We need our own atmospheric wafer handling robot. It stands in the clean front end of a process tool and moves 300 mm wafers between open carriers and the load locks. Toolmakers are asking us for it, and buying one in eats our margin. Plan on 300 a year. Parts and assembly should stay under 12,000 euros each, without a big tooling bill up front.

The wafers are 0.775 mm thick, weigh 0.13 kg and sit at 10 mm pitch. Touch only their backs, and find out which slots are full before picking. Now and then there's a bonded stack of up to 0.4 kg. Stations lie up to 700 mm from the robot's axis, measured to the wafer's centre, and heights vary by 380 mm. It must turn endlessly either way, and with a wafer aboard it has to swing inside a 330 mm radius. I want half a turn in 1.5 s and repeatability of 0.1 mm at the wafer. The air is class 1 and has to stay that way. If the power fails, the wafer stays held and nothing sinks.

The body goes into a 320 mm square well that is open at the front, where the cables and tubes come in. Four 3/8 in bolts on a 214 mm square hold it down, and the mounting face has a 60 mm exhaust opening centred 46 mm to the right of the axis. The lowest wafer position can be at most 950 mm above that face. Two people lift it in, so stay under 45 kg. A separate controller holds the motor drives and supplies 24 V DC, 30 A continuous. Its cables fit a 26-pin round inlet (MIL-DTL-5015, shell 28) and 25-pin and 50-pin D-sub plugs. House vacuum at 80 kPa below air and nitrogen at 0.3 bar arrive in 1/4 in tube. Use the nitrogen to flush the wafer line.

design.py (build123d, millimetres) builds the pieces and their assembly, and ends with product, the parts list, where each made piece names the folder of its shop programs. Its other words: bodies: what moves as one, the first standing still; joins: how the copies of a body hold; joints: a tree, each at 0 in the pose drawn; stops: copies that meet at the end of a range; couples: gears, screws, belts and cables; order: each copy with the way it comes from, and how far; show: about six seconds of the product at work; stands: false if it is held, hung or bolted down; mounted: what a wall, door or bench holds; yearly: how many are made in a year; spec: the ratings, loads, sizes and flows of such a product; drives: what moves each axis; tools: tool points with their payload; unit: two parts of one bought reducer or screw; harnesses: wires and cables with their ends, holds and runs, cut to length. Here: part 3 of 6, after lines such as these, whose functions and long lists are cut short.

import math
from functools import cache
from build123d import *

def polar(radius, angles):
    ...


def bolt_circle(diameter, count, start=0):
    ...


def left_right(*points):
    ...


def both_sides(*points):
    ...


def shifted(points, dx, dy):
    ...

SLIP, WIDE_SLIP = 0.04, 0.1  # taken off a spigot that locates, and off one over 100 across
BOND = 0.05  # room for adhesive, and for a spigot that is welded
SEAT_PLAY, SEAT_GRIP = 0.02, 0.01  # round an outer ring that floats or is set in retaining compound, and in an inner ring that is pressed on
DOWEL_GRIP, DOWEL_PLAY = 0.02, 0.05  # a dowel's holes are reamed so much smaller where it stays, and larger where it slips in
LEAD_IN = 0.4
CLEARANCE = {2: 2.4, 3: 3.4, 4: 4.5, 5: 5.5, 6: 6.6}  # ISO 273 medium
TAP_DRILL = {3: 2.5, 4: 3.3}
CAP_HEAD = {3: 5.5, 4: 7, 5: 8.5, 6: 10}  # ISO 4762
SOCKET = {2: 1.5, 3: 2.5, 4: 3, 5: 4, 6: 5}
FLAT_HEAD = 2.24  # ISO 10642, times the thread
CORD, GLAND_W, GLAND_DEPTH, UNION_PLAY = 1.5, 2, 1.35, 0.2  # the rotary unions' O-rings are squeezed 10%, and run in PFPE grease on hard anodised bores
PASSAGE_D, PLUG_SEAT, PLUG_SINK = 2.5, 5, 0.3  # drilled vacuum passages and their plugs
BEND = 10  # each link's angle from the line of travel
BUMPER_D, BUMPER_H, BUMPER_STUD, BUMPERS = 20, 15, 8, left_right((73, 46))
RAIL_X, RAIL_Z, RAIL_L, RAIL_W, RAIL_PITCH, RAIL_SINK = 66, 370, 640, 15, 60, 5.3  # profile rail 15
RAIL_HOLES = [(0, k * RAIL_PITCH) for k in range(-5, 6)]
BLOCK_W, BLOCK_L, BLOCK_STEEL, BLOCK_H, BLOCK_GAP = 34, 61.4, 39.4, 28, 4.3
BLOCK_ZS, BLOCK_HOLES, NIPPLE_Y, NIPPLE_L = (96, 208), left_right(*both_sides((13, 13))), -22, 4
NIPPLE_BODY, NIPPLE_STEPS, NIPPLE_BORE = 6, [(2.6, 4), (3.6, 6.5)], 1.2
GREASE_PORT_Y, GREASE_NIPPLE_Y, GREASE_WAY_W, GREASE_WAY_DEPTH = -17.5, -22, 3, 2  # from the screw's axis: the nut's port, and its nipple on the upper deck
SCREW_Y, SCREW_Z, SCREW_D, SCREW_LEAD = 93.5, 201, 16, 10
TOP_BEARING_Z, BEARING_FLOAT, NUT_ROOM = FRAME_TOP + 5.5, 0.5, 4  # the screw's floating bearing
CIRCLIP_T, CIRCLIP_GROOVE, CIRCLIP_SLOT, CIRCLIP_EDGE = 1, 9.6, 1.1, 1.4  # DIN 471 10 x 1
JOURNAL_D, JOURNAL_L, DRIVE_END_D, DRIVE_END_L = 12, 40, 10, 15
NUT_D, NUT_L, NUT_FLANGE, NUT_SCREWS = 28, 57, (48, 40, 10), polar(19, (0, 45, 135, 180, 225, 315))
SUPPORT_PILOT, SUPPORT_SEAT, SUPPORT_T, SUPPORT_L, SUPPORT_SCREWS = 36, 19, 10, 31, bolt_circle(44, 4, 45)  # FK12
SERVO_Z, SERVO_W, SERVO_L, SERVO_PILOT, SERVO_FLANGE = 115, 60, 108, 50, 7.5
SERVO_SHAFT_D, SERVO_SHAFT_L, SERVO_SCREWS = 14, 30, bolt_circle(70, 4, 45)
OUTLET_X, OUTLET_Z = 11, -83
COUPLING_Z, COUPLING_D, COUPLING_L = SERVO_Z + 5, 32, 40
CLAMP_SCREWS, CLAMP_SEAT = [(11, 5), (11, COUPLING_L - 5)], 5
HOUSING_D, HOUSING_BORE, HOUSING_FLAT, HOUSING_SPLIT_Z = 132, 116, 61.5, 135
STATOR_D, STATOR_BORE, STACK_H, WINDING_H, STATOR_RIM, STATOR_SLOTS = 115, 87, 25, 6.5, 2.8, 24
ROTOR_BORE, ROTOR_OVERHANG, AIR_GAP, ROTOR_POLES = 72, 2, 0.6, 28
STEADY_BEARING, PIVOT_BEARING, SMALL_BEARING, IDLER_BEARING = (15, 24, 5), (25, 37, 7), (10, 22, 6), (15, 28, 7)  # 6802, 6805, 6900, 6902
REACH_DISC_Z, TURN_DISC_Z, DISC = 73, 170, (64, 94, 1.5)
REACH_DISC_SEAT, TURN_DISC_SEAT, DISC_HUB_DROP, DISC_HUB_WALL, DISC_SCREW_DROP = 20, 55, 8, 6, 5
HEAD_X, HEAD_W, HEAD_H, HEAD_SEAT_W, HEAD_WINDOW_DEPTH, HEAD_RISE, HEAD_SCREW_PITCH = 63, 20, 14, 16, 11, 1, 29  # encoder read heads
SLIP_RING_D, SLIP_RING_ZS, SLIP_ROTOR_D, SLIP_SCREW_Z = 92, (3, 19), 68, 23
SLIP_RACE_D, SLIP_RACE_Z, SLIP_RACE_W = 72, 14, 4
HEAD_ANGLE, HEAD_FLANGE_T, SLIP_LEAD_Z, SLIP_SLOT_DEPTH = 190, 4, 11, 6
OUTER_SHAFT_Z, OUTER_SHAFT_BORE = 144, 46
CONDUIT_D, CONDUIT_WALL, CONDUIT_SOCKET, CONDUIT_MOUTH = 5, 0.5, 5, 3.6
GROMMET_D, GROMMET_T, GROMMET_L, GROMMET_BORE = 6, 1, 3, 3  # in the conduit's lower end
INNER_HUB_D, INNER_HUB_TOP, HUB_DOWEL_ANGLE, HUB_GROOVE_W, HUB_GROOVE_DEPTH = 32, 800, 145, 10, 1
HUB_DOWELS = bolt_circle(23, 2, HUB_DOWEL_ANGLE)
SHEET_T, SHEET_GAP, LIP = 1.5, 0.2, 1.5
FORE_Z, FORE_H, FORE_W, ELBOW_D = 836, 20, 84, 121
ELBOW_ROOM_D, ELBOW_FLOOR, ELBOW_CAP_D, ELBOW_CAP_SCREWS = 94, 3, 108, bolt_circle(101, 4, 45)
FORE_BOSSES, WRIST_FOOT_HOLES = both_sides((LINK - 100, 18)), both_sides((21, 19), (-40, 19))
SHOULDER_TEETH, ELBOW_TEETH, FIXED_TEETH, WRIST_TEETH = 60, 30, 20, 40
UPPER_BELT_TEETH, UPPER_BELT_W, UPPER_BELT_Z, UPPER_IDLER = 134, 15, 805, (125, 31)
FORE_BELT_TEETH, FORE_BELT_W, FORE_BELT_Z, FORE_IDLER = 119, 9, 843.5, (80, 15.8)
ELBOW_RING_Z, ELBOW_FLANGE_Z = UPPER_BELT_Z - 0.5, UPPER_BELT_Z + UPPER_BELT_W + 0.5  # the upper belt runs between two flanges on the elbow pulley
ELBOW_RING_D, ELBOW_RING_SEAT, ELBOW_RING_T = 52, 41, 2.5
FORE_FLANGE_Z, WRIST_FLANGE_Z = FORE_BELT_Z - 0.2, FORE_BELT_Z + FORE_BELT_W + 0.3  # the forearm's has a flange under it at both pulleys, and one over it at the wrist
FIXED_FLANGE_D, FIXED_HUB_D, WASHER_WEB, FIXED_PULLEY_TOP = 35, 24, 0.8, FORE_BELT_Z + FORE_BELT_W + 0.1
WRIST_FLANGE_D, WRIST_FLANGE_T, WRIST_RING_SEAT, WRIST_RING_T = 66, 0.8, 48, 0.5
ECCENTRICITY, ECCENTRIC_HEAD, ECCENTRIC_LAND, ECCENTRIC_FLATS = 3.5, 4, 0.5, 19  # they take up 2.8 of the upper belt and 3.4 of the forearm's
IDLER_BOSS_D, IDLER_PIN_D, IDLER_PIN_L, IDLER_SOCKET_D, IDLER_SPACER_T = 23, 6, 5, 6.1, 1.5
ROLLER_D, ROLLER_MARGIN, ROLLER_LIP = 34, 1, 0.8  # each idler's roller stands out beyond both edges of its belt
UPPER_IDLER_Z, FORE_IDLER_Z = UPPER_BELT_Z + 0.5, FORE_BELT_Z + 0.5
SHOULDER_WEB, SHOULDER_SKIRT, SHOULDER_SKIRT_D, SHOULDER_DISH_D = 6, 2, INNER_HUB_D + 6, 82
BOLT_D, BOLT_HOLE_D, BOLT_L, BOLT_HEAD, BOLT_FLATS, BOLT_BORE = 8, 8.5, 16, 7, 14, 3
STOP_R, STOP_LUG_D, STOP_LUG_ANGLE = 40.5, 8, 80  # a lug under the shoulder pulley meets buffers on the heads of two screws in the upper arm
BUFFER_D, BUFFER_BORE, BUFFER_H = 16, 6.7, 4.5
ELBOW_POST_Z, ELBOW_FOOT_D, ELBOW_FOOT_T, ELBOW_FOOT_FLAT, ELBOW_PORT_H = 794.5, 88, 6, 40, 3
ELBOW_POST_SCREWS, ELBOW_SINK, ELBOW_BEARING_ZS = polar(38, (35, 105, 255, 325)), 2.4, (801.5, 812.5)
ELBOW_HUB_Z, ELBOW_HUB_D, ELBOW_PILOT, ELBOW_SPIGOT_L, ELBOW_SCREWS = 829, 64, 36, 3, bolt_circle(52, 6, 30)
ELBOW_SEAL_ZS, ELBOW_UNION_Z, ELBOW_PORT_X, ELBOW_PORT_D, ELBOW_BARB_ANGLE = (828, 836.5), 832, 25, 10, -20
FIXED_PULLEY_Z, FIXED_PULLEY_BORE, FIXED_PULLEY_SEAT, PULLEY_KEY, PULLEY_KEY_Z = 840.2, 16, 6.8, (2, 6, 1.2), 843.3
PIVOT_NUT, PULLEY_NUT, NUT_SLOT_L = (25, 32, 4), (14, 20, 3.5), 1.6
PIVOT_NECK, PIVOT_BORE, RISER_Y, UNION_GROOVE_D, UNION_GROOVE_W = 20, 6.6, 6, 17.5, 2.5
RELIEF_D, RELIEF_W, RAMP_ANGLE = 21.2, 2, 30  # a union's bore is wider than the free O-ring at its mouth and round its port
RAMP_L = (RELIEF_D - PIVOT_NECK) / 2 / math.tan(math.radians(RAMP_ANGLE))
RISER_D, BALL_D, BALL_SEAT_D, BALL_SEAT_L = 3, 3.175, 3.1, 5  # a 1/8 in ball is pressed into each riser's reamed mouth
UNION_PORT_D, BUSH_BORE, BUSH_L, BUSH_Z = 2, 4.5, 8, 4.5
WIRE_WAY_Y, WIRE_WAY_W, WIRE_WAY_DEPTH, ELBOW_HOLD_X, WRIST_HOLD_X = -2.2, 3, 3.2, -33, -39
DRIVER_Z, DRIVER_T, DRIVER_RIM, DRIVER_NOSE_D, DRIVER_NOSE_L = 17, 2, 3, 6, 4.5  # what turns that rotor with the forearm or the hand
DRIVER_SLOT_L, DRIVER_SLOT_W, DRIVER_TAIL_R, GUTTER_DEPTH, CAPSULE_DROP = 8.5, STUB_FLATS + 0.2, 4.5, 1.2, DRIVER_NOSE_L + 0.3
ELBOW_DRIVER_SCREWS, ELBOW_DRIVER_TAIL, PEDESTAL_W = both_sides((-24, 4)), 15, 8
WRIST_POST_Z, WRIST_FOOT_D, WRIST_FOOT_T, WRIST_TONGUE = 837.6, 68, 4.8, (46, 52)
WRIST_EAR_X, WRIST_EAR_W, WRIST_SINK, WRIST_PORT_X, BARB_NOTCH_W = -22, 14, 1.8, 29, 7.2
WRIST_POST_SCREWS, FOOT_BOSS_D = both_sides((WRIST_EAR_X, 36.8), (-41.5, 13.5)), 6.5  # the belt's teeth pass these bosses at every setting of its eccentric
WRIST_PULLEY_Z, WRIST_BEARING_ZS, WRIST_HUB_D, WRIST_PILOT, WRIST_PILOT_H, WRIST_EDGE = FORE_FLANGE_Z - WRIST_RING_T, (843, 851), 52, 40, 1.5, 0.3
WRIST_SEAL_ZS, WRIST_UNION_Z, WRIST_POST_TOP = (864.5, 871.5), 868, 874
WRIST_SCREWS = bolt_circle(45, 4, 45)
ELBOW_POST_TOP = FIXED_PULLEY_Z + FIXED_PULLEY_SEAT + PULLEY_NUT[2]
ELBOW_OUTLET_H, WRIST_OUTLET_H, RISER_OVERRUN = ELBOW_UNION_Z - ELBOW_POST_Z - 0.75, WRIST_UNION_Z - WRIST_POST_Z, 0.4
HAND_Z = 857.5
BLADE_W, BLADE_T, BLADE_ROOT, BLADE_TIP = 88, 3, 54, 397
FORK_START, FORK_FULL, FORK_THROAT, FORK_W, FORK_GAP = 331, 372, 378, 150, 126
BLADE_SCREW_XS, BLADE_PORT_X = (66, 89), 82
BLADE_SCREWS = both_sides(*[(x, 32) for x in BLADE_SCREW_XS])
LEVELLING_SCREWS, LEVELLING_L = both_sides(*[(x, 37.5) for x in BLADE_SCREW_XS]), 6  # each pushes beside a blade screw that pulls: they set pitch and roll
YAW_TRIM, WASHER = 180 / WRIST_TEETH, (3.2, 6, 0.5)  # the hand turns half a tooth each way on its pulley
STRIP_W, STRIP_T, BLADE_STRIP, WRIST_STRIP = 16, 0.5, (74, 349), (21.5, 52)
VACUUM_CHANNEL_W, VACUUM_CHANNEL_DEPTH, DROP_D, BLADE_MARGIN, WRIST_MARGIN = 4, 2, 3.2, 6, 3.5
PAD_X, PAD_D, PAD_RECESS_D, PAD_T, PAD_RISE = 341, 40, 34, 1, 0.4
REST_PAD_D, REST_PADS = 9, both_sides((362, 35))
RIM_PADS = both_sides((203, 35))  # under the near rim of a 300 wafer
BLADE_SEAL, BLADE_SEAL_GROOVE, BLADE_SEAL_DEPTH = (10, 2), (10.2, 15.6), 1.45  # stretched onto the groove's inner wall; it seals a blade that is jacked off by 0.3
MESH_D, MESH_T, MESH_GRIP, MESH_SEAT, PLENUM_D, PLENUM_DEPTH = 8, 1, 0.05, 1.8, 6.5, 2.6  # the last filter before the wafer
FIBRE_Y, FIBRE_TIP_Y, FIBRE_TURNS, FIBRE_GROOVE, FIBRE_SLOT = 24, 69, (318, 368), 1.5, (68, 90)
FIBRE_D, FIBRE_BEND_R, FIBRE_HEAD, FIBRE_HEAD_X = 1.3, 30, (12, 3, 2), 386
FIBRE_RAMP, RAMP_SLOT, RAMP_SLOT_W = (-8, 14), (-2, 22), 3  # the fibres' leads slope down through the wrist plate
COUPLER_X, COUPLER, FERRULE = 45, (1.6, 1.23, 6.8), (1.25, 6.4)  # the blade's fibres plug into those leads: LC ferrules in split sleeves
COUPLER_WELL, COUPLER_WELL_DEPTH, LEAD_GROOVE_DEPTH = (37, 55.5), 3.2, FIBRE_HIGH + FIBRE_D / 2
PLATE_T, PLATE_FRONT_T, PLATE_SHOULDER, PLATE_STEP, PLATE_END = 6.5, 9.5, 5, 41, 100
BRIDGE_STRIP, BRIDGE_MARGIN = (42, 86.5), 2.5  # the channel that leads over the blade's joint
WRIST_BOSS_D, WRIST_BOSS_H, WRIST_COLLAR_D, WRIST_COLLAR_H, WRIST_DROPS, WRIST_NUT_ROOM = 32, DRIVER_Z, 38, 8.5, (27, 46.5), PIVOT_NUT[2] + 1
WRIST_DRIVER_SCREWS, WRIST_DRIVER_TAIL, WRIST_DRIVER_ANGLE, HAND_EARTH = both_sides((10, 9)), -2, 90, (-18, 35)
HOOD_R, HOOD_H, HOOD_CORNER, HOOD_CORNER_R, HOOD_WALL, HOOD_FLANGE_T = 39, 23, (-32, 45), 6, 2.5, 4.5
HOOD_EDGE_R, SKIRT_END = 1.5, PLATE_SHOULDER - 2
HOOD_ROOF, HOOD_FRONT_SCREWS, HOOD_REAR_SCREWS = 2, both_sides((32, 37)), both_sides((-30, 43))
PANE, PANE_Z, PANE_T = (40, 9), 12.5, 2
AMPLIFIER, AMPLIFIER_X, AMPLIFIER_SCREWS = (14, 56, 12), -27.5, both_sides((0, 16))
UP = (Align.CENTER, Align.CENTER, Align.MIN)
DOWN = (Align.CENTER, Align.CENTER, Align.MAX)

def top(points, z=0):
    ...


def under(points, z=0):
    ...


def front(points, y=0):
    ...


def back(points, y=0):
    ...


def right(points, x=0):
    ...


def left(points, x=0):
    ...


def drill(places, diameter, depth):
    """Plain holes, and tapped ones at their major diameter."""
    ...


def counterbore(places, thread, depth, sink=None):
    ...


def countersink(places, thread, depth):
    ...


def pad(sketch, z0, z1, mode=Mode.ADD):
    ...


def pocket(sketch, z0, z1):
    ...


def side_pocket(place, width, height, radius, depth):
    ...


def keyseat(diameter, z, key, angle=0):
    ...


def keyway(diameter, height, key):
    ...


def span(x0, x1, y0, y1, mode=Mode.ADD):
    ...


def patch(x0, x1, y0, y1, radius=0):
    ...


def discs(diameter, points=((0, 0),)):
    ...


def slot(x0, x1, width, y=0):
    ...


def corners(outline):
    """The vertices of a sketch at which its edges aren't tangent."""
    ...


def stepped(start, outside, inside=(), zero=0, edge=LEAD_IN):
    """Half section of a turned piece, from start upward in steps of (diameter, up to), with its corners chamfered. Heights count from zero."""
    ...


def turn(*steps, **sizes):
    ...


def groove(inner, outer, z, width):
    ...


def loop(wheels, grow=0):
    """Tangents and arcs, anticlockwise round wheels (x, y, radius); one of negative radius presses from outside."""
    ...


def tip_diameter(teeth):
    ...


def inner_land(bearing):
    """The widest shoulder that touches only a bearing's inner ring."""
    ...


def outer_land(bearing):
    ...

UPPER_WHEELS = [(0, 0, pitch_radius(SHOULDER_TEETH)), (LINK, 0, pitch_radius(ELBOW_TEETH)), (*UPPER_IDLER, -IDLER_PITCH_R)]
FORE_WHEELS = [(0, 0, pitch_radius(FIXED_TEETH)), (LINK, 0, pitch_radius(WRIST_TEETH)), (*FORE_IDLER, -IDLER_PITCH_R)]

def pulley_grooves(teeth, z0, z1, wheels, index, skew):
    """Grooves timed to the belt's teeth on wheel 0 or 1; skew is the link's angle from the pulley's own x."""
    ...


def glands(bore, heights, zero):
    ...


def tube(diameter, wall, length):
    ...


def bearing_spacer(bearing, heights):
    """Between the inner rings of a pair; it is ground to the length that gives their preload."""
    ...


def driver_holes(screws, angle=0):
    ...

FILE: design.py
def make_shoulder_pulley():
    """It sits on the inner hub at z = 0. It has no flange, so that it drops through the slack belt."""
    underside, height = SHOULDER_WEB / 2, ELBOW_FLANGE_Z - INNER_HUB_TOP
    with BuildPart() as pulley:
        turn(-SHOULDER_SKIRT, [(SHOULDER_SKIRT_D, underside), (tip_diameter(SHOULDER_TEETH), height)], [(INNER_HUB_D, 0), (BOLT_HOLE_D, SHOULDER_WEB), (SHOULDER_DISH_D, height)])
        pad(discs(STOP_LUG_D, polar(STOP_R, [STOP_LUG_ANGLE])), -SHOULDER_SKIRT, underside)
        pulley_grooves(SHOULDER_TEETH, underside, height, UPPER_WHEELS, 0, -BEND)
        drill(under(HUB_DOWELS), 4 + DOWEL_PLAY, SHOULDER_WEB)
    return pulley.part


def flats(across):
    with BuildSketch() as outline:
        RegularPolygon(across / 2, 6, major_radius=False)
    return outline.sketch


def hexagon(across_flats, z0, z1, mode=Mode.ADD):
    pad(flats(across_flats), z0, z1, mode)


def make_hollow_bolt():
    """Passes the vacuum; its thread is sealed."""
    with BuildPart() as bolt:
        turn(-BOLT_L, [(BOLT_D, -2), (BOLT_D - 1.5, BOLT_HEAD)])
        hexagon(BOLT_FLATS, 0, BOLT_HEAD)
        drill(top([(0, 0)], BOLT_HEAD), BOLT_BORE, BOLT_HEAD + BOLT_L)
        drill(top([(0, 0)], BOLT_HEAD), 5, BOLT_HEAD - 1)
    return bolt.part


def wire_way(length):
    """Under a post's foot, from its rim to its bore."""
    pocket(slot(-length, 0, WIRE_WAY_W, WIRE_WAY_Y), 0, WIRE_WAY_DEPTH)


def make_wire_bush():
    """It keeps the wires off the metal where they turn into a post's bore"""
    with BuildPart() as bush:
        turn(0, [(PIVOT_BORE - BOND, BUSH_L)], [(BUSH_BORE, BUSH_L)])
    return bush.part


def driver_slot():
    """It takes the rotor's flats, and passes the wires with their plug."""
    return slot(-DRIVER_SLOT_L / 2, DRIVER_SLOT_L / 2, DRIVER_SLOT_W)


def driver_gutter(screws, tail):
    return slot(0, max(screws[0][0], tail) + DRIVER_TAIL_R + DRIVER_SLOT_W, DRIVER_SLOT_W)


def slip_ring_driver(screws, tail):
    """Its forked nose dips into a post's bore and turns the slip ring's rotor; the wires lie in its gutter"""
    heads = [(x, y, DRIVER_RIM) for x, y in (screws if tail < 0 else screws[::-1])]
    with BuildPart() as driver:
        with BuildSketch():
            make_face(loop([(tail, 0, DRIVER_TAIL_R), *heads]))
        extrude(amount=DRIVER_T)
        pad(discs(DRIVER_NOSE_D), -DRIVER_NOSE_L, 0)
        pocket(driver_slot(), -DRIVER_NOSE_L, DRIVER_T)
        pocket(driver_gutter(screws, tail), DRIVER_T - GUTTER_DEPTH, DRIVER_T)
        countersink(top(screws, DRIVER_T), 2, DRIVER_T)
    return driver.part


def make_elbow_driver():
    return slip_ring_driver(ELBOW_DRIVER_SCREWS, ELBOW_DRIVER_TAIL)


def make_wrist_driver():
    return slip_ring_driver(WRIST_DRIVER_SCREWS, WRIST_DRIVER_TAIL)


def union_port(z):
    """Place, size and depth of the hole from a post's groove into its riser."""
    return back([(0, z)], UNION_GROOVE_D / 2), UNION_PORT_D, UNION_GROOVE_D / 2 - RISER_Y


def union_ramps(mouth, port):
    """The O-rings come into a union's bore from below, and pass its port without meeting an edge"""
    bore, wide, low, high = PIVOT_NECK / 2, RELIEF_D / 2, port - RELIEF_W / 2, port + RELIEF_W / 2
    with BuildSketch(Plane.XZ, mode=Mode.PRIVATE) as section:
        Polygon((0, mouth), (wide, mouth), (bore, mouth + RAMP_L), (bore, low - RAMP_L), (wide, low), (wide, high), (bore, high + RAMP_L), (0, high + RAMP_L), align=None)
    revolve(section.sketch, Axis.Z, mode=Mode.SUBTRACT)


def post_passages(inlet, barb, riser, port_z):
    """The vacuum comes in through the foot at (x, z), rises beside the bore between two heights, and leaves by a groove between the O-rings."""
    x, z = inlet
    drill(left([(RISER_Y, z)], x), TAP_DRILL[barb], -x)
    drill(left([(RISER_Y, z)], x), barb, barb + 2.5)
    pocket(discs(RISER_D, [(0, RISER_Y)]), *riser)
    groove(UNION_GROOVE_D, PIVOT_NECK, port_z, UNION_GROOVE_W)
    drill(*union_port(port_z))


def make_elbow_post():
    bore, _, width = PIVOT_BEARING
    run_out = FIXED_PULLEY_Z + FIXED_PULLEY_SEAT - 1.6
    with BuildPart() as post:
        turn(ELBOW_POST_Z, [(ELBOW_FOOT_D - SLIP, ELBOW_POST_Z + ELBOW_FOOT_T), (inner_land(PIVOT_BEARING), ELBOW_BEARING_ZS[0]), (bore, ELBOW_BEARING_ZS[1] + width + PIVOT_NUT[2]),
                            (PIVOT_NECK - UNION_PLAY, FIXED_PULLEY_Z - WASHER_WEB), (FIXED_PULLEY_BORE - SLIP, run_out), (PULLEY_NUT[0], ELBOW_POST_TOP)], [(PIVOT_BORE, ELBOW_POST_TOP)], ELBOW_POST_Z)
        glands(PIVOT_NECK, ELBOW_SEAL_ZS, ELBOW_POST_Z)
        keyseat(FIXED_PULLEY_BORE, PULLEY_KEY_Z - ELBOW_POST_Z, PULLEY_KEY, 180)
        pocket(patch(-ELBOW_FOOT_D, -ELBOW_FOOT_FLAT, -ELBOW_FOOT_D, ELBOW_FOOT_D), 0, ELBOW_FOOT_T)
        wire_way(ELBOW_FOOT_D)
        counterbore(under(ELBOW_POST_SCREWS), 4, ELBOW_FOOT_T, ELBOW_SINK)
        post_passages((-ELBOW_FOOT_FLAT, ELBOW_PORT_H), 4, (0, ELBOW_OUTLET_H + RISER_OVERRUN), ELBOW_OUTLET_H)
        drill(under([(0, RISER_Y)]), BALL_SEAT_D, BALL_SEAT_L)
    return post.part


def make_elbow_spacer():
    return bearing_spacer(PIVOT_BEARING, ELBOW_BEARING_ZS)


def make_wrist_spacer():
    return bearing_spacer(PIVOT_BEARING, WRIST_BEARING_ZS)


def make_elbow_pulley():
    low, high = ELBOW_BEARING_ZS
    _, outside, width = PIVOT_BEARING
    with BuildPart() as pulley:
        turn(low, [(ELBOW_RING_SEAT - BOND, ELBOW_RING_Z), (tip_diameter(ELBOW_TEETH), ELBOW_FLANGE_Z), (ELBOW_HUB_D - 4, ELBOW_HUB_Z)],
             [(outside + SEAT_PLAY, low + width), (outer_land(PIVOT_BEARING), high), (outside + SEAT_PLAY, ELBOW_HUB_Z)], low)
        pulley_grooves(ELBOW_TEETH, ELBOW_RING_Z - low, ELBOW_FLANGE_Z - low, UPPER_WHEELS, 1, -2 * BEND)
        drill(top(ELBOW_SCREWS, ELBOW_HUB_Z - low), 4, ELBOW_HUB_Z - ELBOW_FLANGE_Z)
    return pulley.part


def make_flange_ring():
    """Bonded to the elbow pulley once its teeth are cut"""
    with BuildPart() as ring:
        turn(-ELBOW_RING_T, [(ELBOW_RING_D, 0)], [(ELBOW_RING_SEAT, 0)])
    return ring.part


def elbow_hub_passage():
    return right([(0, ELBOW_UNION_Z - ELBOW_HUB_Z)], ELBOW_HUB_D / 2), (ELBOW_HUB_D - PIVOT_NECK) / 2


def make_elbow_hub():
    """Joins the forearm to its pulley, and takes the vacuum off the post between two O-rings."""
    face, union = FORE_Z - ELBOW_HUB_Z, ELBOW_UNION_Z - ELBOW_HUB_Z
    mouth, depth = elbow_hub_passage()
    with BuildPart() as hub:
        turn(-ELBOW_SPIGOT_L, [(PIVOT_BEARING[1] - SLIP, 0), (ELBOW_HUB_D, face), (ELBOW_PILOT - SLIP, face + ELBOW_FLOOR)], [(PIVOT_NECK, face + ELBOW_FLOOR)])
        union_ramps(-ELBOW_SPIGOT_L, union)
        drill(mouth, PASSAGE_D, depth)
        drill(mouth, 3, PLUG_SEAT)
        drill(top([(ELBOW_PORT_X, 0)], face), 3, face - union)
        drill(under(ELBOW_SCREWS), CLEARANCE[4], face)
    return hub.part


def make_flange_washer():
    """It lies on the elbow post before the belt comes, and is clamped by the fixed pulley's hub on z = 0"""
    rim = FORE_FLANGE_Z - FIXED_PULLEY_Z
    with BuildPart() as washer:
        turn(-WASHER_WEB, [(FIXED_FLANGE_D, rim)], [(FIXED_PULLEY_BORE + 2 * BOND, 0), (FIXED_HUB_D + 0.5, rim)])
    return washer.part


def make_fixed_pulley():
    """It has no flange, so that it drops through the slack belt."""
    hub, height = FORE_BELT_Z - FIXED_PULLEY_Z, FIXED_PULLEY_TOP - FIXED_PULLEY_Z
    with BuildPart() as pulley:
        turn(0, [(FIXED_HUB_D, hub), (tip_diameter(FIXED_TEETH), height)], [(FIXED_PULLEY_BORE, FIXED_PULLEY_SEAT), (PULLEY_NUT[1] + 2, height)])
        pulley_grooves(FIXED_TEETH, hub, height, FORE_WHEELS, 0, 2 * BEND)
        keyway(FIXED_PULLEY_BORE, FIXED_PULLEY_SEAT, PULLEY_KEY)
    return pulley.part


def wrench_slot(sizes):
    """Depth and width."""
    thread, outside, _ = sizes
    return round((outside - thread) / 2.5) / 2, round(outside / 16) + 2


def ring_nut(sizes, land, slot_length):
    """It bears on z = 0 with a face no wider than land."""
    (thread, outside, height), (depth, width) = sizes, wrench_slot(sizes)
    with BuildPart() as nut:
        turn(0, [(land, 0.5), (outside, height)], [(thread, height)])
        with BuildSketch(Plane.XY.offset(height)):
            with PolarLocations(outside / 2, 4):
                Rectangle(2 * depth, width)
        extrude(amount=-slot_length, mode=Mode.SUBTRACT)
    return nut.part


def make_pivot_nut():
    return ring_nut(PIVOT_NUT, inner_land(PIVOT_BEARING), NUT_SLOT_L)


def make_pulley_nut():
    return ring_nut(PULLEY_NUT, PULLEY_NUT[1] - 1, NUT_SLOT_L)


def wrist_ear_steps():
    """For the heads of the screws."""
    with BuildSketch() as steps:
        for side in (-1, 1):
            span(WRIST_EAR_X - WRIST_EAR_W, WRIST_EAR_X + WRIST_EAR_W, side * (WRIST_FOOT_D / 2 - 1), side * (WRIST_FOOT_D / 2 + WRIST_EAR_W))
        fillet(steps.vertices(), 3)
    return steps.sketch


def barb_notch():
    return patch(-WRIST_TONGUE[0] - 2, -WRIST_PORT_X, RISER_Y - BARB_NOTCH_W / 2, RISER_Y + BARB_NOTCH_W / 2, 1.1)


def wrist_foot():
    (length, breadth), reach = WRIST_TONGUE, FORE_W / 2 - LIP - BOND
    with BuildSketch() as foot:
        Circle(WRIST_FOOT_D / 2)
        span(-length, 0, -breadth / 2, breadth / 2)
        span(WRIST_EAR_X - WRIST_EAR_W / 2 + BOND, WRIST_EAR_X + WRIST_EAR_W / 2 - BOND, -reach, reach)
        fillet(corners(foot), 2.6)
        Circle(PIVOT_NECK / 2, mode=Mode.SUBTRACT)
    return foot.sketch


def make_wrist_post():
    bore, outside, width = PIVOT_BEARING
    with BuildPart() as post:
        pad(wrist_foot(), 0, WRIST_FOOT_T)
        turn(WRIST_POST_Z, [(outside, WRIST_POST_Z + WRIST_FOOT_T), (inner_land(PIVOT_BEARING), WRIST_BEARING_ZS[0]), (bore, WRIST_BEARING_ZS[1] + width + PIVOT_NUT[2]),
                            (PIVOT_NECK - UNION_PLAY, WRIST_POST_TOP)], [(PIVOT_BORE, WRIST_POST_TOP)], WRIST_POST_Z)
        glands(PIVOT_NECK, WRIST_SEAL_ZS, WRIST_POST_Z)
        wire_way(WRIST_FOOT_D)
        counterbore(under(WRIST_POST_SCREWS), 3, WRIST_FOOT_T, WRIST_SINK)
        pocket(wrist_ear_steps(), 0, WRIST_SINK)
        pocket(barb_notch(), 0, WRIST_FOOT_T)
        drill(under(WRIST_FOOT_HOLES), 2, WRIST_FOOT_T)
        post_passages((-WRIST_PORT_X, WRIST_FOOT_T / 2), 3, (WRIST_FOOT_T / 2 - RISER_OVERRUN, WRIST_POST_TOP - WRIST_POST_Z), WRIST_OUTLET_H)
        drill(top([(0, RISER_Y)], WRIST_POST_TOP - WRIST_POST_Z), BALL_SEAT_D, BALL_SEAT_L)
    return post.part


def make_wrist_pulley():
    low, high = WRIST_BEARING_ZS
    _, outside, width = PIVOT_BEARING
    with BuildPart() as pulley:
        turn(WRIST_PULLEY_Z, [(WRIST_RING_SEAT - SHEET_GAP, FORE_FLANGE_Z), (tip_diameter(WRIST_TEETH), WRIST_FLANGE_Z), (WRIST_FLANGE_D, WRIST_FLANGE_Z + WRIST_FLANGE_T),
                              (WRIST_HUB_D, HAND_Z), (WRIST_PILOT - SLIP, HAND_Z + WRIST_PILOT_H)],
             [(outside + SEAT_PLAY, low + width), (outer_land(PIVOT_BEARING), high), (outside + SEAT_PLAY, HAND_Z + WRIST_PILOT_H)], WRIST_PULLEY_Z, WRIST_EDGE)
        pulley_grooves(WRIST_TEETH, WRIST_RING_T, WRIST_FLANGE_Z - WRIST_PULLEY_Z, FORE_WHEELS, 1, BEND)
        drill(top(WRIST_SCREWS, HAND_Z - WRIST_PULLEY_Z), 3, 8)
    return pulley.part


def make_wrist_flange():
    """Bonded under the wrist pulley once its teeth are cut, it carries the belt's lower edge"""
    return tube(WRIST_FLANGE_D, (WRIST_FLANGE_D - WRIST_RING_SEAT) / 2, WRIST_RING_T)


def eccentric(bearings):
    """Turned by its hexagon to tension the belt, then locked by its screw. The bearings stand on z = 0."""
    bore, _, width = IDLER_BEARING
    axis, seat = [(ECCENTRICITY, 0)], bearings * width + IDLER_SPACER_T
    with BuildPart() as pin:
        hexagon(ECCENTRIC_FLATS, -ECCENTRIC_HEAD, -ECCENTRIC_LAND)
        turn(-ECCENTRIC_LAND, [(ECCENTRIC_FLATS - 0.5, 0), (bore - 0.01, seat - 0.3)], edge=0.3)
        countersink(under(axis, -ECCENTRIC_HEAD), 3, ECCENTRIC_HEAD + seat)
        drill(top(axis, seat), IDLER_SOCKET_D, IDLER_PIN_L + 0.5)
    return pin.part


def make_idler_spacer():
    """It goes round with the eccentric, and keeps the roller off the boss"""
    bore, land = IDLER_BEARING[0], inner_land(IDLER_BEARING)
    return tube(land, (land - bore) / 2 - BOND, IDLER_SPACER_T)


def make_upper_eccentric():
    return eccentric(2)


def make_forearm_eccentric():
    return eccentric(1)


def idler_roller(bearings, belt_z, belt_width, zero):
    """Its lip lies on the bearings' outer rings, and its upper end goes round the eccentric's boss"""
    _, outside, width = IDLER_BEARING
    lip, rim = zero + bearings * width, belt_z + belt_width + ROLLER_MARGIN
    with BuildPart() as roller:
        turn(belt_z - ROLLER_MARGIN, [(ROLLER_D, rim)], [(outside + SEAT_PLAY, lip), (outer_land(IDLER_BEARING), lip + ROLLER_LIP), (IDLER_BOSS_D + 2 * ECCENTRICITY + 1, rim)], zero, edge=0.2)
    return roller.part


def make_upper_roller():
    return idler_roller(2, UPPER_BELT_Z, UPPER_BELT_W, UPPER_IDLER_Z)


def make_forearm_roller():
    return idler_roller(1, FORE_BELT_Z, FORE_BELT_W, FORE_IDLER_Z)


# ---- Hand
def hood_outline(inset=0):
    x, y = HOOD_CORNER
    with BuildSketch() as outline:
        make_face(loop([(0, 0, HOOD_R), (x, y, HOOD_CORNER_R), (x, -y, HOOD_CORNER_R)], -inset))
    return outline.sketch


def vacuum_channel(strip, margin):
    return slot(strip[0] + margin, strip[1] - margin, VACUUM_CHANNEL_W)


def covered_channel(strip, margin):
    """A vacuum channel in the underside, with the recess for the strip that closes it."""
    pocket(slot(*strip, STRIP_W), 0, STRIP_T)
    pocket(vacuum_channel(strip, margin), 0, VACUUM_CHANNEL_DEPTH)


def wrist_passage():
    """Places and depths of two holes in line: the first, in the union's rear wall, guides the drill for the second and is then plugged."""
    line = [(0, WRIST_UNION_Z - HAND_Z)]
    return (left(line, -WRIST_BOSS_D / 2), (WRIST_BOSS_D - PIVOT_NECK) / 2), (left(line, PIVOT_NECK / 2), WRIST_DROPS[0] - PIVOT_NECK / 2)


def union_boss(diameter):
    """Round the wrist's rotary union, with a rib for the passage that leaves it"""
    with BuildSketch() as boss:
        Circle(diameter / 2)
        add(slot(0, WRIST_DROPS[0] + 5, 10))
        fillet(corners(boss), 4.2)
    return boss.sketch


def blade_seal_groove():
    inner, outer = (discs(diameter, [(BLADE_PORT_X, 0)]) for diameter in BLADE_SEAL_GROOVE)
    return outer - inner


def fibre_slots(start, end, width=RAMP_SLOT_W):
    return slot(start, end, width, -FIBRE_Y) + slot(start, end, width, FIBRE_Y)


def yaw_slots():
    """For the screws into the wrist pulley: the blade is set to its line of travel after the belts are tensioned"""
    with BuildSketch() as slots:
        for x, y in WRIST_SCREWS:
            middle = math.degrees(math.atan2(y, x))
            SlotArc(Edge.make_circle(math.hypot(x, y), Plane.XY, middle - YAW_TRIM, middle + YAW_TRIM), CLEARANCE[3])
    return slots.sketch


def make_wrist_plate():
    """The vacuum leaves the union, passes under the housing's wall, and crosses the blade's joint in the top face."""
    half, union = BLADE_W / 2, WRIST_UNION_Z - HAND_Z
    (near, far), ((mouth, wall), (outlet, depth)) = WRIST_DROPS, wrist_passage()
    with BuildPart() as plate:
        with BuildSketch() as outline:
            add(hood_outline(HOOD_WALL + 0.3))
            span(PLATE_SHOULDER, PLATE_END, -half, half)
            fillet([v for v in corners(outline) if abs(v.Y) < half - 1], 2.1)
        extrude(amount=PLATE_T)
        pad(patch(PLATE_STEP, PLATE_END, -half, half), PLATE_T, PLATE_FRONT_T)
        pocket(patch(BLADE_ROOT, PLATE_END, -half, half), 0, BLADE_T)
        pad(union_boss(WRIST_BOSS_D), PLATE_T, WRIST_BOSS_H)
        pad(union_boss(WRIST_COLLAR_D), PLATE_T, WRIST_COLLAR_H)
        pocket(discs(WRIST_PILOT), 0, WRIST_PILOT_H + 0.2)
        pocket(discs(PIVOT_NUT[1] + 1), 0, WRIST_NUT_ROOM)
        pocket(discs(PIVOT_NECK), 0, WRIST_BOSS_H)
        chamfer(plate.edges().filter_by(GeomType.CIRCLE).filter_by(lambda e: abs(e.radius - PIVOT_NECK / 2) < 0.01).sort_by(Axis.Z)[-1], LEAD_IN)
        union_ramps(WRIST_NUT_ROOM, union)
        drill(mouth, 3, wall)
        drill(outlet, PASSAGE_D, depth)
        drill(under([(near, 0)]), DROP_D, union + 1.5)
        drill(under([(far, 0), (BLADE_PORT_X, 0)]), DROP_D, PLATE_FRONT_T)
        pocket(blade_seal_groove(), BLADE_T, BLADE_T + BLADE_SEAL_DEPTH)
        drill(under([(BLADE_PORT_X, 0)], BLADE_T), MESH_D - MESH_GRIP, MESH_SEAT)
        drill(under([(BLADE_PORT_X, 0)], BLADE_T), PLENUM_D, PLENUM_DEPTH)
        covered_channel(WRIST_STRIP, WRIST_MARGIN)
        pocket(slot(*BRIDGE_STRIP, STRIP_W), PLATE_FRONT_T - STRIP_T, PLATE_FRONT_T)
        pocket(vacuum_channel(BRIDGE_STRIP, BRIDGE_MARGIN), PLATE_FRONT_T - VACUUM_CHANNEL_DEPTH, PLATE_FRONT_T)
        pocket(fibre_slots(*RAMP_SLOT), 0, PLATE_T)  # potted round the leads
        pocket(fibre_slots(FIBRE_RAMP[1], COUPLER_X, FIBRE_GROOVE), 0, LEAD_GROOVE_DEPTH)
        pocket(fibre_slots(*COUPLER_WELL), 0, COUPLER_WELL_DEPTH)  # left open, so that the blade unplugs
        pocket(yaw_slots(), 0, PLATE_T)
        driver_holes(WRIST_DRIVER_SCREWS, WRIST_DRIVER_ANGLE)
        drill(under(BLADE_SCREWS + LEVELLING_SCREWS + HOOD_FRONT_SCREWS + HOOD_REAR_SCREWS + shifted(AMPLIFIER_SCREWS, AMPLIFIER_X, 0) + [HAND_EARTH]), 3, PLATE_FRONT_T)
    return plate.part


def make_wrist_housing():
    flange_top = PLATE_T + HOOD_FLANGE_T
    with BuildPart() as hood:
        pad(hood_outline(), 0, HOOD_H)
        fillet(hood.edges().group_by(Axis.Z)[-1], HOOD_EDGE_R)
        pocket(patch(SKIRT_END, PLATE_END, -BLADE_W, BLADE_W), 0, PLATE_T)
        with BuildSketch(Plane.XY.offset(PLATE_T)) as flange:
            add(hood_outline())
            add(patch(PLATE_SHOULDER, HOOD_R + 0.5, -BLADE_W / 2, BLADE_W / 2, 1))
            fillet(corners(flange), 2.6)
        extrude(amount=HOOD_FLANGE_T)
        pocket(hood_outline(HOOD_WALL), 0, PLATE_T)
        with BuildSketch() as room:
            add(hood_outline(HOOD_WALL))
            add(discs(16, HOOD_REAR_SCREWS), mode=Mode.SUBTRACT)
            fillet(corners(room), 4.2)
        extrude(amount=HOOD_H - HOOD_ROOF, mode=Mode.SUBTRACT)
        side_pocket(left([(0, PANE_Z)], HOOD_CORNER[0] - HOOD_CORNER_R)[0], *PANE[::-1], 2.1, HOOD_WALL)
        countersink(top(HOOD_FRONT_SCREWS, flange_top) + top(HOOD_REAR_SCREWS, HOOD_H), 3, HOOD_H)
    return hood.part


def make_wrist_window():
    width, height = PANE
    with BuildPart() as pane:
        with BuildSketch():
            RectangleRounded(height - 0.1, width - 0.1, 2.1)
        extrude(amount=-PANE_T)
    return pane.part


def fibre_path(side, z=0):
    return [(FIBRE_TURNS[0], side * FIBRE_Y, z), (FIBRE_TURNS[1], side * FIBRE_TIP_Y, z), (FIBRE_HEAD_X - FIBRE_HEAD[0] / 2, side * FIBRE_TIP_Y, z)]


def fibre_groove_line(side):
    with BuildLine(mode=Mode.PRIVATE) as groove_line:
        FilletPolyline((FIBRE_SLOT[1] - RAMP_SLOT_W, side * FIBRE_Y, 0), *fibre_path(side), radius=FIBRE_BEND_R)
    return groove_line.wire()


def beam_openings():
    """Through them the beam leaves the fork's tips."""
    with BuildSketch() as openings:
        with Locations(*both_sides((FIBRE_HEAD_X + 3, FIBRE_TIP_Y - 3.5))):
            SlotOverall(10, 2.6, rotation=90)
    return openings.sketch


def fibre_head_seats():
    length, width, _ = FIBRE_HEAD
    with BuildSketch() as seats:
        with Locations(*both_sides((FIBRE_HEAD_X, FIBRE_TIP_Y))):
            SlotOverall(length + 4, width + 0.2)
    return seats.sketch


def blade_outline():
    edge = [(BLADE_ROOT + 0.2, BLADE_W / 2), (FORK_START, BLADE_W / 2), (FORK_FULL, FORK_W / 2), (BLADE_TIP, FORK_W / 2), (BLADE_TIP, FORK_GAP / 2), (FORK_THROAT, FORK_GAP / 2)]
    with BuildSketch() as outline:
        Polygon(*[(x, -y) for x, y in edge], *edge[::-1], align=None)
        fillet([v for v in outline.vertices() if v.X > PLATE_END], 4)
    return outline.sketch


def make_blade():
    """Its pads are set in conductive epoxy on bare seats, and its bare root lies on the earthed wrist plate. It is levelled with a wafer on it, which takes 5.5 mrad of pitch."""
    with BuildPart() as blade:
        pad(blade_outline(), 0, BLADE_T)
        covered_channel(BLADE_STRIP, BLADE_MARGIN)
        drill(under([(BLADE_PORT_X, 0), (PAD_X, 0)]), DROP_D, BLADE_T)
        drill(top([(PAD_X, 0)], BLADE_T), PAD_D, PAD_T - PAD_RISE)
        drill(under(REST_PADS), REST_PAD_D, BLADE_T)
        drill(top(RIM_PADS, BLADE_T), REST_PAD_D, PAD_T - PAD_RISE)
        countersink(under(BLADE_SCREWS), 3, BLADE_T)
        for side in (-1, 1):  # the mapping beam's fibres run to the fork's tips
            pocket(Face(fibre_groove_line(side).offset_2d(FIBRE_GROOVE / 2)), 0, FIBRE_GROOVE)
        pocket(fibre_slots(*FIBRE_SLOT), 0, BLADE_T)  # here the fibres rise through the blade, and are potted
        pocket(fibre_slots(BLADE_ROOT - RAMP_SLOT_W, FIBRE_SLOT[0] + RAMP_SLOT_W, FIBRE_GROOVE), BLADE_T - FIBRE_GROOVE, BLADE_T)
        pocket(beam_openings(), 0, FIBRE_GROOVE)
        pocket(fibre_head_seats(), 0, FIBRE_HEAD[2])
    return blade.part


def channel_strip(ends):
    with BuildPart() as strip:
        extrude(slot(ends[0] + 0.1, ends[1] - 0.1, STRIP_W - 0.2), amount=STRIP_T)
    return strip.part


def make_blade_strip():
    return channel_strip(BLADE_STRIP)


def make_wrist_strip():
    return channel_strip(WRIST_STRIP)


def make_bridge_strip():
    return channel_strip(BRIDGE_STRIP)

def make_vacuum_pad():
    with BuildPart() as vacuum_pad:
        turn(0, [(PAD_D - 0.1, PAD_T)], [(DROP_D, PAD_T - PAD_RISE), (PAD_RECESS_D, PAD_T)], edge=0)
    return vacuum_pad.part


def make_rest_pad():
    with BuildPart() as rest_pad:
        turn(0, [(REST_PAD_D - BOND, BLADE_T)], edge=0.3)
    return rest_pad.part


def make_rim_pad():
    with BuildPart() as rim_pad:
        turn(0, [(REST_PAD_D - BOND, PAD_T)], edge=0.2)
    return rim_pad.part


# ---- Standard parts
@cache
def make_cap_screw(thread, length):
    with BuildPart() as screw:
        turn(-length, [(thread, 0), (CAP_HEAD[thread], thread)], edge=0.1 * thread)
        hexagon(SOCKET[thread], 0.45 * thread, thread, Mode.SUBTRACT)
    return screw.part


@cache
def make_button_screw(thread, length):
    rim, crown = 0.95 * thread, 0.55 * thread
    with BuildPart() as screw:
        with BuildSketch(Plane.XZ):
            with BuildLine():
                Polyline((0.4 * thread, crown), (0, crown), (0, -length), (thread / 2, -length), (thread / 2, 0), (rim, 0), (rim, 0.08 * thread))
                RadiusArc((0.4 * thread, crown), (rim, 0.08 * thread), 1.1 * thread)
            make_face()
        revolve(axis=Axis.Z)
        hexagon(0.62 * thread, 0.2 * thread, crown, Mode.SUBTRACT)
    return screw.part


@cache
def make_flat_screw(thread, length):
    head = FLAT_HEAD * thread / 2
    with BuildPart() as screw:
        Cone(thread / 2, head, head - thread / 2, align=DOWN)
        Cylinder(thread / 2, length, align=DOWN)
        hexagon(0.65 * thread, -0.4 * thread, 0, Mode.SUBTRACT)
    return screw.part


@cache
def make_set_screw(thread, length):
    with BuildPart() as screw:
        turn(-length, [(thread, 0)], edge=0.1 * thread)
        hexagon(thread / 2, -0.4 * length, 0, Mode.SUBTRACT)
    return screw.part


def make_nut():
    with BuildPart() as nut:
        hexagon(5.5, 0, 2.4)  # ISO 4032 M3
        pocket(discs(3), 0, 2.4)
    return nut.part


def make_washer():
    bore, outside, thickness = WASHER
    return tube(outside, (outside - bore) / 2, thickness)


def make_ball():
    with BuildPart() as ball:
        Sphere(BALL_D / 2)
    return ball.part


@cache
def make_dowel(diameter, length):
    with BuildPart() as dowel:
        turn(0, [(diameter, length)], edge=0.1 * diameter)
    return dowel.part


def make_key(key):
    """It stands on the floor of its seat, its length along x."""
    width, length, _ = key
    with BuildPart() as parallel_key:
        extrude(slot(-length / 2, length / 2, width), amount=width)
    return parallel_key.part


@cache
def make_o_ring(bore, cord):
    with BuildPart() as ring:
        Torus((bore + cord) / 2, cord / 2)
    return ring.part


@cache
def make_inner_ring(bearing):
    bore, outside, width = bearing
    with BuildPart() as ring:
        turn(0, [(bore + 0.32 * (outside - bore), width)], [(bore, width)], edge=0.2)
    return ring.part


@cache
def make_outer_ring(bearing):
    """With its balls and shields."""
    bore, outside, width = bearing
    with BuildPart() as ring:
        turn(0, [(outside, width)], [(bore + 0.32 * (outside - bore) + 0.1, width)], edge=0.3)
    return ring.part


def make_angular_outer_ring(bearing, balls):
    """Its back, with the high shoulder, lies on z = 0."""
    (bore, outside, width), (ball, _) = bearing, balls
    mean = (bore + outside) / 2
    with BuildPart() as ring:
        turn(0, [(outside, width)], [(mean + 0.4 * ball, width / 2), (mean + 0.94 * ball, width)], edge=0)
        with Locations((0, 0, width / 2)):
            Torus(mean / 2, 0.52 * ball, mode=Mode.SUBTRACT)
        chamfer(ring.edges().filter_by(GeomType.CIRCLE).group_by(SortBy.RADIUS)[-1], 0.6)
    return ring.part


def make_angular_inner_ring(bearing, balls):
    """With its balls and cage."""
    (bore, outside, width), (ball, count) = bearing, balls
    mean = (bore + outside) / 2
    with BuildPart() as ring:
        turn(0, [(mean - 0.6 * ball, width)], [(bore, width)], edge=0)
        chamfer(ring.edges().filter_by(GeomType.CIRCLE).group_by(SortBy.RADIUS)[0], 0.6)
        turn(0.07 * width, [(mean + 0.24 * ball, 0.93 * width)], [(mean - 0.24 * ball, 0.93 * width)], edge=0)
        with Locations(*top(bolt_circle(mean, count), width / 2)):
            Sphere(ball / 2)
    return ring.part


def make_lock_nut(sizes):
    return ring_nut(sizes, sizes[1] - 3, sizes[2])


@cache
def make_bumper():
    with BuildPart() as bumper:
        turn(-BUMPER_STUD, [(6, 0), (BUMPER_D, BUMPER_H)], edge=0.8)
    return bumper.part


def make_stop_buffer():
    """It is stretched over its screw's head."""
    return tube(BUFFER_D, (BUFFER_D - BUFFER_BORE) / 2, BUFFER_H)


def make_conduit_grommet():
    with BuildPart() as grommet:
        turn(-GROMMET_T, [(GROMMET_D, 0), (CONDUIT_D - 2 * CONDUIT_WALL - BOND, GROMMET_L)], [(GROMMET_BORE, GROMMET_L)], edge=0.3)
    return grommet.part


def make_circlip():
    """As it sits in its groove; the ring thins toward its lugs."""
    inner, back_width, lug, gap = CIRCLIP_GROOVE / 2, 1.8, 3.3, 2.4
    with BuildPart() as circlip:
        with BuildSketch():
            with Locations((0, 0.2 * back_width)):
                Circle(inner + 0.8 * back_width)
            span(-gap / 2 - 3, gap / 2 + 3, -inner - lug, 0)
            Circle(inner + lug, mode=Mode.INTERSECT)
            Circle(inner, mode=Mode.SUBTRACT)
            span(-gap / 2, gap / 2, -inner - 2 * lug, 0, Mode.SUBTRACT)
            add(discs(1.5, left_right((2.7, -6))), mode=Mode.SUBTRACT)
        extrude(amount=CIRCLIP_T)
    return circlip.part


# ---- Bought units
def rail_section(play=0):
    """The rail's foot lies on y = 0 and it stands toward -y."""
    half, waist = RAIL_W / 2 + play, RAIL_W / 2 - 2 + play
    flank = [(half, play), (half, -6.8), (waist, -8.7), (waist, -10.2), (half, -12), (half, -14.2 - play), (half - 0.8, -RAIL_W - play)]
    with BuildSketch() as section:
        Polygon(*[(-x, y) for x, y in flank], *flank[::-1], align=None)
    return section.sketch


def make_guide_rail():
    with BuildPart() as rail:
        pad(rail_section(), -RAIL_L / 2, RAIL_L / 2)
        drill(front(RAIL_HOLES, -RAIL_W), CLEARANCE[4], RAIL_W)
        drill(front(RAIL_HOLES, -RAIL_W), 7.5, RAIL_SINK)
    return rail.part


def make_guide_block():
    with BuildPart() as block:
        pad(patch(-BLOCK_W / 2, BLOCK_W / 2, -BLOCK_H, -BLOCK_GAP), -BLOCK_STEEL / 2, BLOCK_STEEL / 2)
        pad(patch(0.5 - BLOCK_W / 2, BLOCK_W / 2 - 0.5, 1.2 - BLOCK_H, -BLOCK_GAP, 1), -BLOCK_L / 2, BLOCK_L / 2)  # end caps and wipers
        pocket(rail_section(0.05), -BLOCK_L, BLOCK_L)
        drill(front(BLOCK_HOLES, -BLOCK_H) + top([(0, NIPPLE_Y)], BLOCK_L / 2), 4, 5)
    return block.part


def make_grease_nipple():
    with BuildPart() as nipple:
        turn(-NIPPLE_L, [(4, 1), *NIPPLE_STEPS], edge=0.6)
        hexagon(NIPPLE_BODY, 0, NIPPLE_BODY / 2)
        pocket(discs(NIPPLE_BORE), -NIPPLE_L, NIPPLE_BODY)
    return nipple.part


def make_angled_nipple():
    """Its head points along x."""
    middle = NIPPLE_BODY / 2
    with BuildPart() as nipple:
        turn(-NIPPLE_L, [(4, 1), (NIPPLE_BODY, NIPPLE_BODY)], edge=0)
        revolve(Pos(0, 0, middle) * Rot(0, 90, 0) * stepped(0, NIPPLE_STEPS, edge=0.6), Axis((0, 0, middle), (1, 0, 0)))
        hexagon(NIPPLE_BODY, 0, 1.5)
        pocket(discs(NIPPLE_BORE), -NIPPLE_L, middle + NIPPLE_BORE)
        drill(left([(0, middle)]), 1, NIPPLE_BODY)
    return nipple.part


def make_ball_screw():
    """The shoulder of its fixed end lies on z = 0."""
    bore, _, width = SMALL_BEARING
    end = TOP_BEARING_Z - SCREW_Z
    with BuildPart() as screw:
        turn(-JOURNAL_L - DRIVE_END_L, [(DRIVE_END_D, -JOURNAL_L), (JOURNAL_D, 0), (SCREW_D, end - 1.5), (inner_land(SMALL_BEARING), end), (bore, end + width + CIRCLIP_SLOT + CIRCLIP_EDGE)])
        groove(CIRCLIP_GROOVE, SCREW_D, end + width + CIRCLIP_SLOT / 2, CIRCLIP_SLOT)
    return screw.part


def make_ball_nut():
    diameter, flats, thickness = NUT_FLANGE
    with BuildPart() as nut:
        turn(-thickness, [(diameter, 0), (NUT_D, NUT_L - thickness)], [(SCREW_D + 0.4, NUT_L - thickness)], edge=0.8)
        Box(diameter, flats, 2 * NUT_L, mode=Mode.INTERSECT)
        drill(top(NUT_SCREWS), CLEARANCE[5], thickness)
        drill(top([(0, GREASE_PORT_Y)]), PASSAGE_D, thickness / 2 + 1)  # grease port in the flange's face
        drill(back([(0, -thickness / 2)]), 1.5, -GREASE_PORT_Y)
    return nut.part


def make_support_housing():
    with BuildPart() as housing:
        turn(-SUPPORT_SEAT - SUPPORT_T, [(54, -SUPPORT_SEAT), (SUPPORT_PILOT - 0.02, -2)], [(19.9, -2)])
        Box(44, 44, 3 * SUPPORT_L, mode=Mode.INTERSECT)
        drill(top(SUPPORT_SCREWS, -SUPPORT_SEAT), CLEARANCE[4], SUPPORT_T)
    return housing.part


def make_support_inner():
    with BuildPart() as inner:
        turn(-SUPPORT_L, [(19.8, 0)], [(JOURNAL_D, 0)])
    return inner.part


def make_lift_motor_case():
    cover = 17  # over the encoder
    with BuildPart() as case:
        Box(SERVO_W, SERVO_W, SERVO_L - cover, align=DOWN)
        chamfer(case.edges().filter_by(Axis.Z), 3.6)
        drill(top(SERVO_SCREWS, -SERVO_FLANGE), 11, SERVO_L)
        drill(top(SERVO_SCREWS), CLEARANCE[5], SERVO_FLANGE)
        pad(discs(SERVO_W - 4), -SERVO_L, cover - SERVO_L)
        pad(discs(SERVO_PILOT - 0.02), 0, 3)
        with Locations(*front(left_right((OUTLET_X, OUTLET_Z)), -SERVO_W / 2)):  # cable outlets
            Box(14, 11, 8, align=UP)
        pocket(discs(SERVO_SHAFT_D + 0.2), cover - SERVO_L, 3)
    return case.part


def make_lift_motor_shaft():
    with BuildPart() as shaft:
        turn(20 - SERVO_L, [(SERVO_SHAFT_D, SERVO_SHAFT_L)])
    return shaft.part


def make_coupling():
    hub = 13
    with BuildPart() as coupling:
        turn(0, [(COUPLING_D, COUPLING_L)], [(SERVO_SHAFT_D, hub), (20, COUPLING_L - hub), (DRIVE_END_D, COUPLING_L)])
        for k in range(5):  # the bellows
            groove(COUPLING_D - 8, COUPLING_D + 1, hub + 1 + 3 * k, 1.5)
        for _, z in CLAMP_SCREWS:  # each hub has a slit, and a screw across it
            pocket(patch(0, COUPLING_D, -0.5, 0.5), z - 6, z + 6)
        drill(front(CLAMP_SCREWS, -COUPLING_D / 2), 3, COUPLING_D)
        counterbore(front(CLAMP_SCREWS, -COUPLING_D / 2), 3, COUPLING_D / 2, COUPLING_D / 2 - CLAMP_SEAT)
    return coupling.part


def make_stator():
    """The face that seats in the housing lies on z = 0; the leads leave below."""
    with BuildPart() as stack:
        turn(-STACK_H, [(STATOR_D, 0)], [(STATOR_BORE, 0)], edge=0)
        with PolarLocations(STATOR_BORE / 2, STATOR_SLOTS):
            Box(2.4, 1.2, STACK_H, align=DOWN, mode=Mode.SUBTRACT)
    return stack.part


def make_windings():
    outside, inside = STATOR_D - 2 * STATOR_RIM, STATOR_BORE + 2.6
    middle, bottom = (outside + inside) / 4, -STACK_H - WINDING_H
    with BuildPart() as windings:
        for z in (0, bottom):
            turn(z, [(outside, z + WINDING_H)], [(inside, z + WINDING_H)], edge=1)
        with Locations((0, 0, WINDING_H), (0, 0, bottom)):
            with PolarLocations(middle, STATOR_SLOTS):
                Box(outside - inside, 1.2, WINDING_H, mode=Mode.SUBTRACT)
    return windings.part


def make_rotor():
    outside = STATOR_BORE - 2 * AIR_GAP
    with BuildPart() as rotor:
        turn(-STACK_H - ROTOR_OVERHANG, [(outside, ROTOR_OVERHANG)], [(ROTOR_BORE, ROTOR_OVERHANG)], edge=0)
        with PolarLocations(outside / 2, ROTOR_POLES):
            Box(7, 0.5, 3 * STACK_H, mode=Mode.SUBTRACT)
    return rotor.part


def make_encoder_disc():
    bore, outside, thickness = DISC
    return tube(outside, (outside - bore) / 2, thickness)


def make_encoder_head():
    """It straddles the disc, whose underside lies on z = 0."""
    low, high = HEAD_RISE - HEAD_H / 2, HEAD_RISE + HEAD_H / 2
    with BuildPart() as head:
        pad(patch(DISC[1] / 2 - 6, HEAD_X, -HEAD_W / 2, HEAD_W / 2), low, high)
        fillet(head.edges().filter_by(Axis.X), 3)
        pad(patch(HEAD_X, HEAD_X + HEAD_FLANGE_T, -HEAD_W + 1, HEAD_W - 1), low, high)
        pocket(discs(DISC[1] + 2), -0.8, DISC[2] + 0.8)
        drill(left(left_right((HEAD_SCREW_PITCH / 2, HEAD_RISE)), HEAD_X), CLEARANCE[3], HEAD_FLANGE_T)
    return head.part


def make_slip_ring_stator():
    low, high = SLIP_RING_ZS
    with BuildPart() as stator:
        turn(low, [(SLIP_RING_D, high)], [(SLIP_ROTOR_D + 0.4, high)])
        groove(SLIP_ROTOR_D, SLIP_RACE_D + 0.1, SLIP_RACE_Z, SLIP_RACE_W + 0.1)
        pocket(patch(-2 - SEAT_PLAY, 2 + SEAT_PLAY, -SLIP_RING_D, SLIP_SLOT_DEPTH - SLIP_RING_D / 2), low, high)  # for the torque screw
    return stator.part


def make_slip_ring_rotor():
    low, high = SLIP_RACE_Z - SLIP_RACE_W / 2, SLIP_RACE_Z + SLIP_RACE_W / 2
    with BuildPart() as rotor:
        turn(OUTER_SHAFT_Z - HOUSING_SPLIT_Z, [(SLIP_ROTOR_D, low), (SLIP_RACE_D, high), (SLIP_ROTOR_D, SLIP_SCREW_Z + 3)], [(TURN_DISC_SEAT, SLIP_SCREW_Z + 3)])
        drill(right([(0, SLIP_SCREW_Z)], SLIP_ROTOR_D / 2), 3, 8)
    return rotor.part
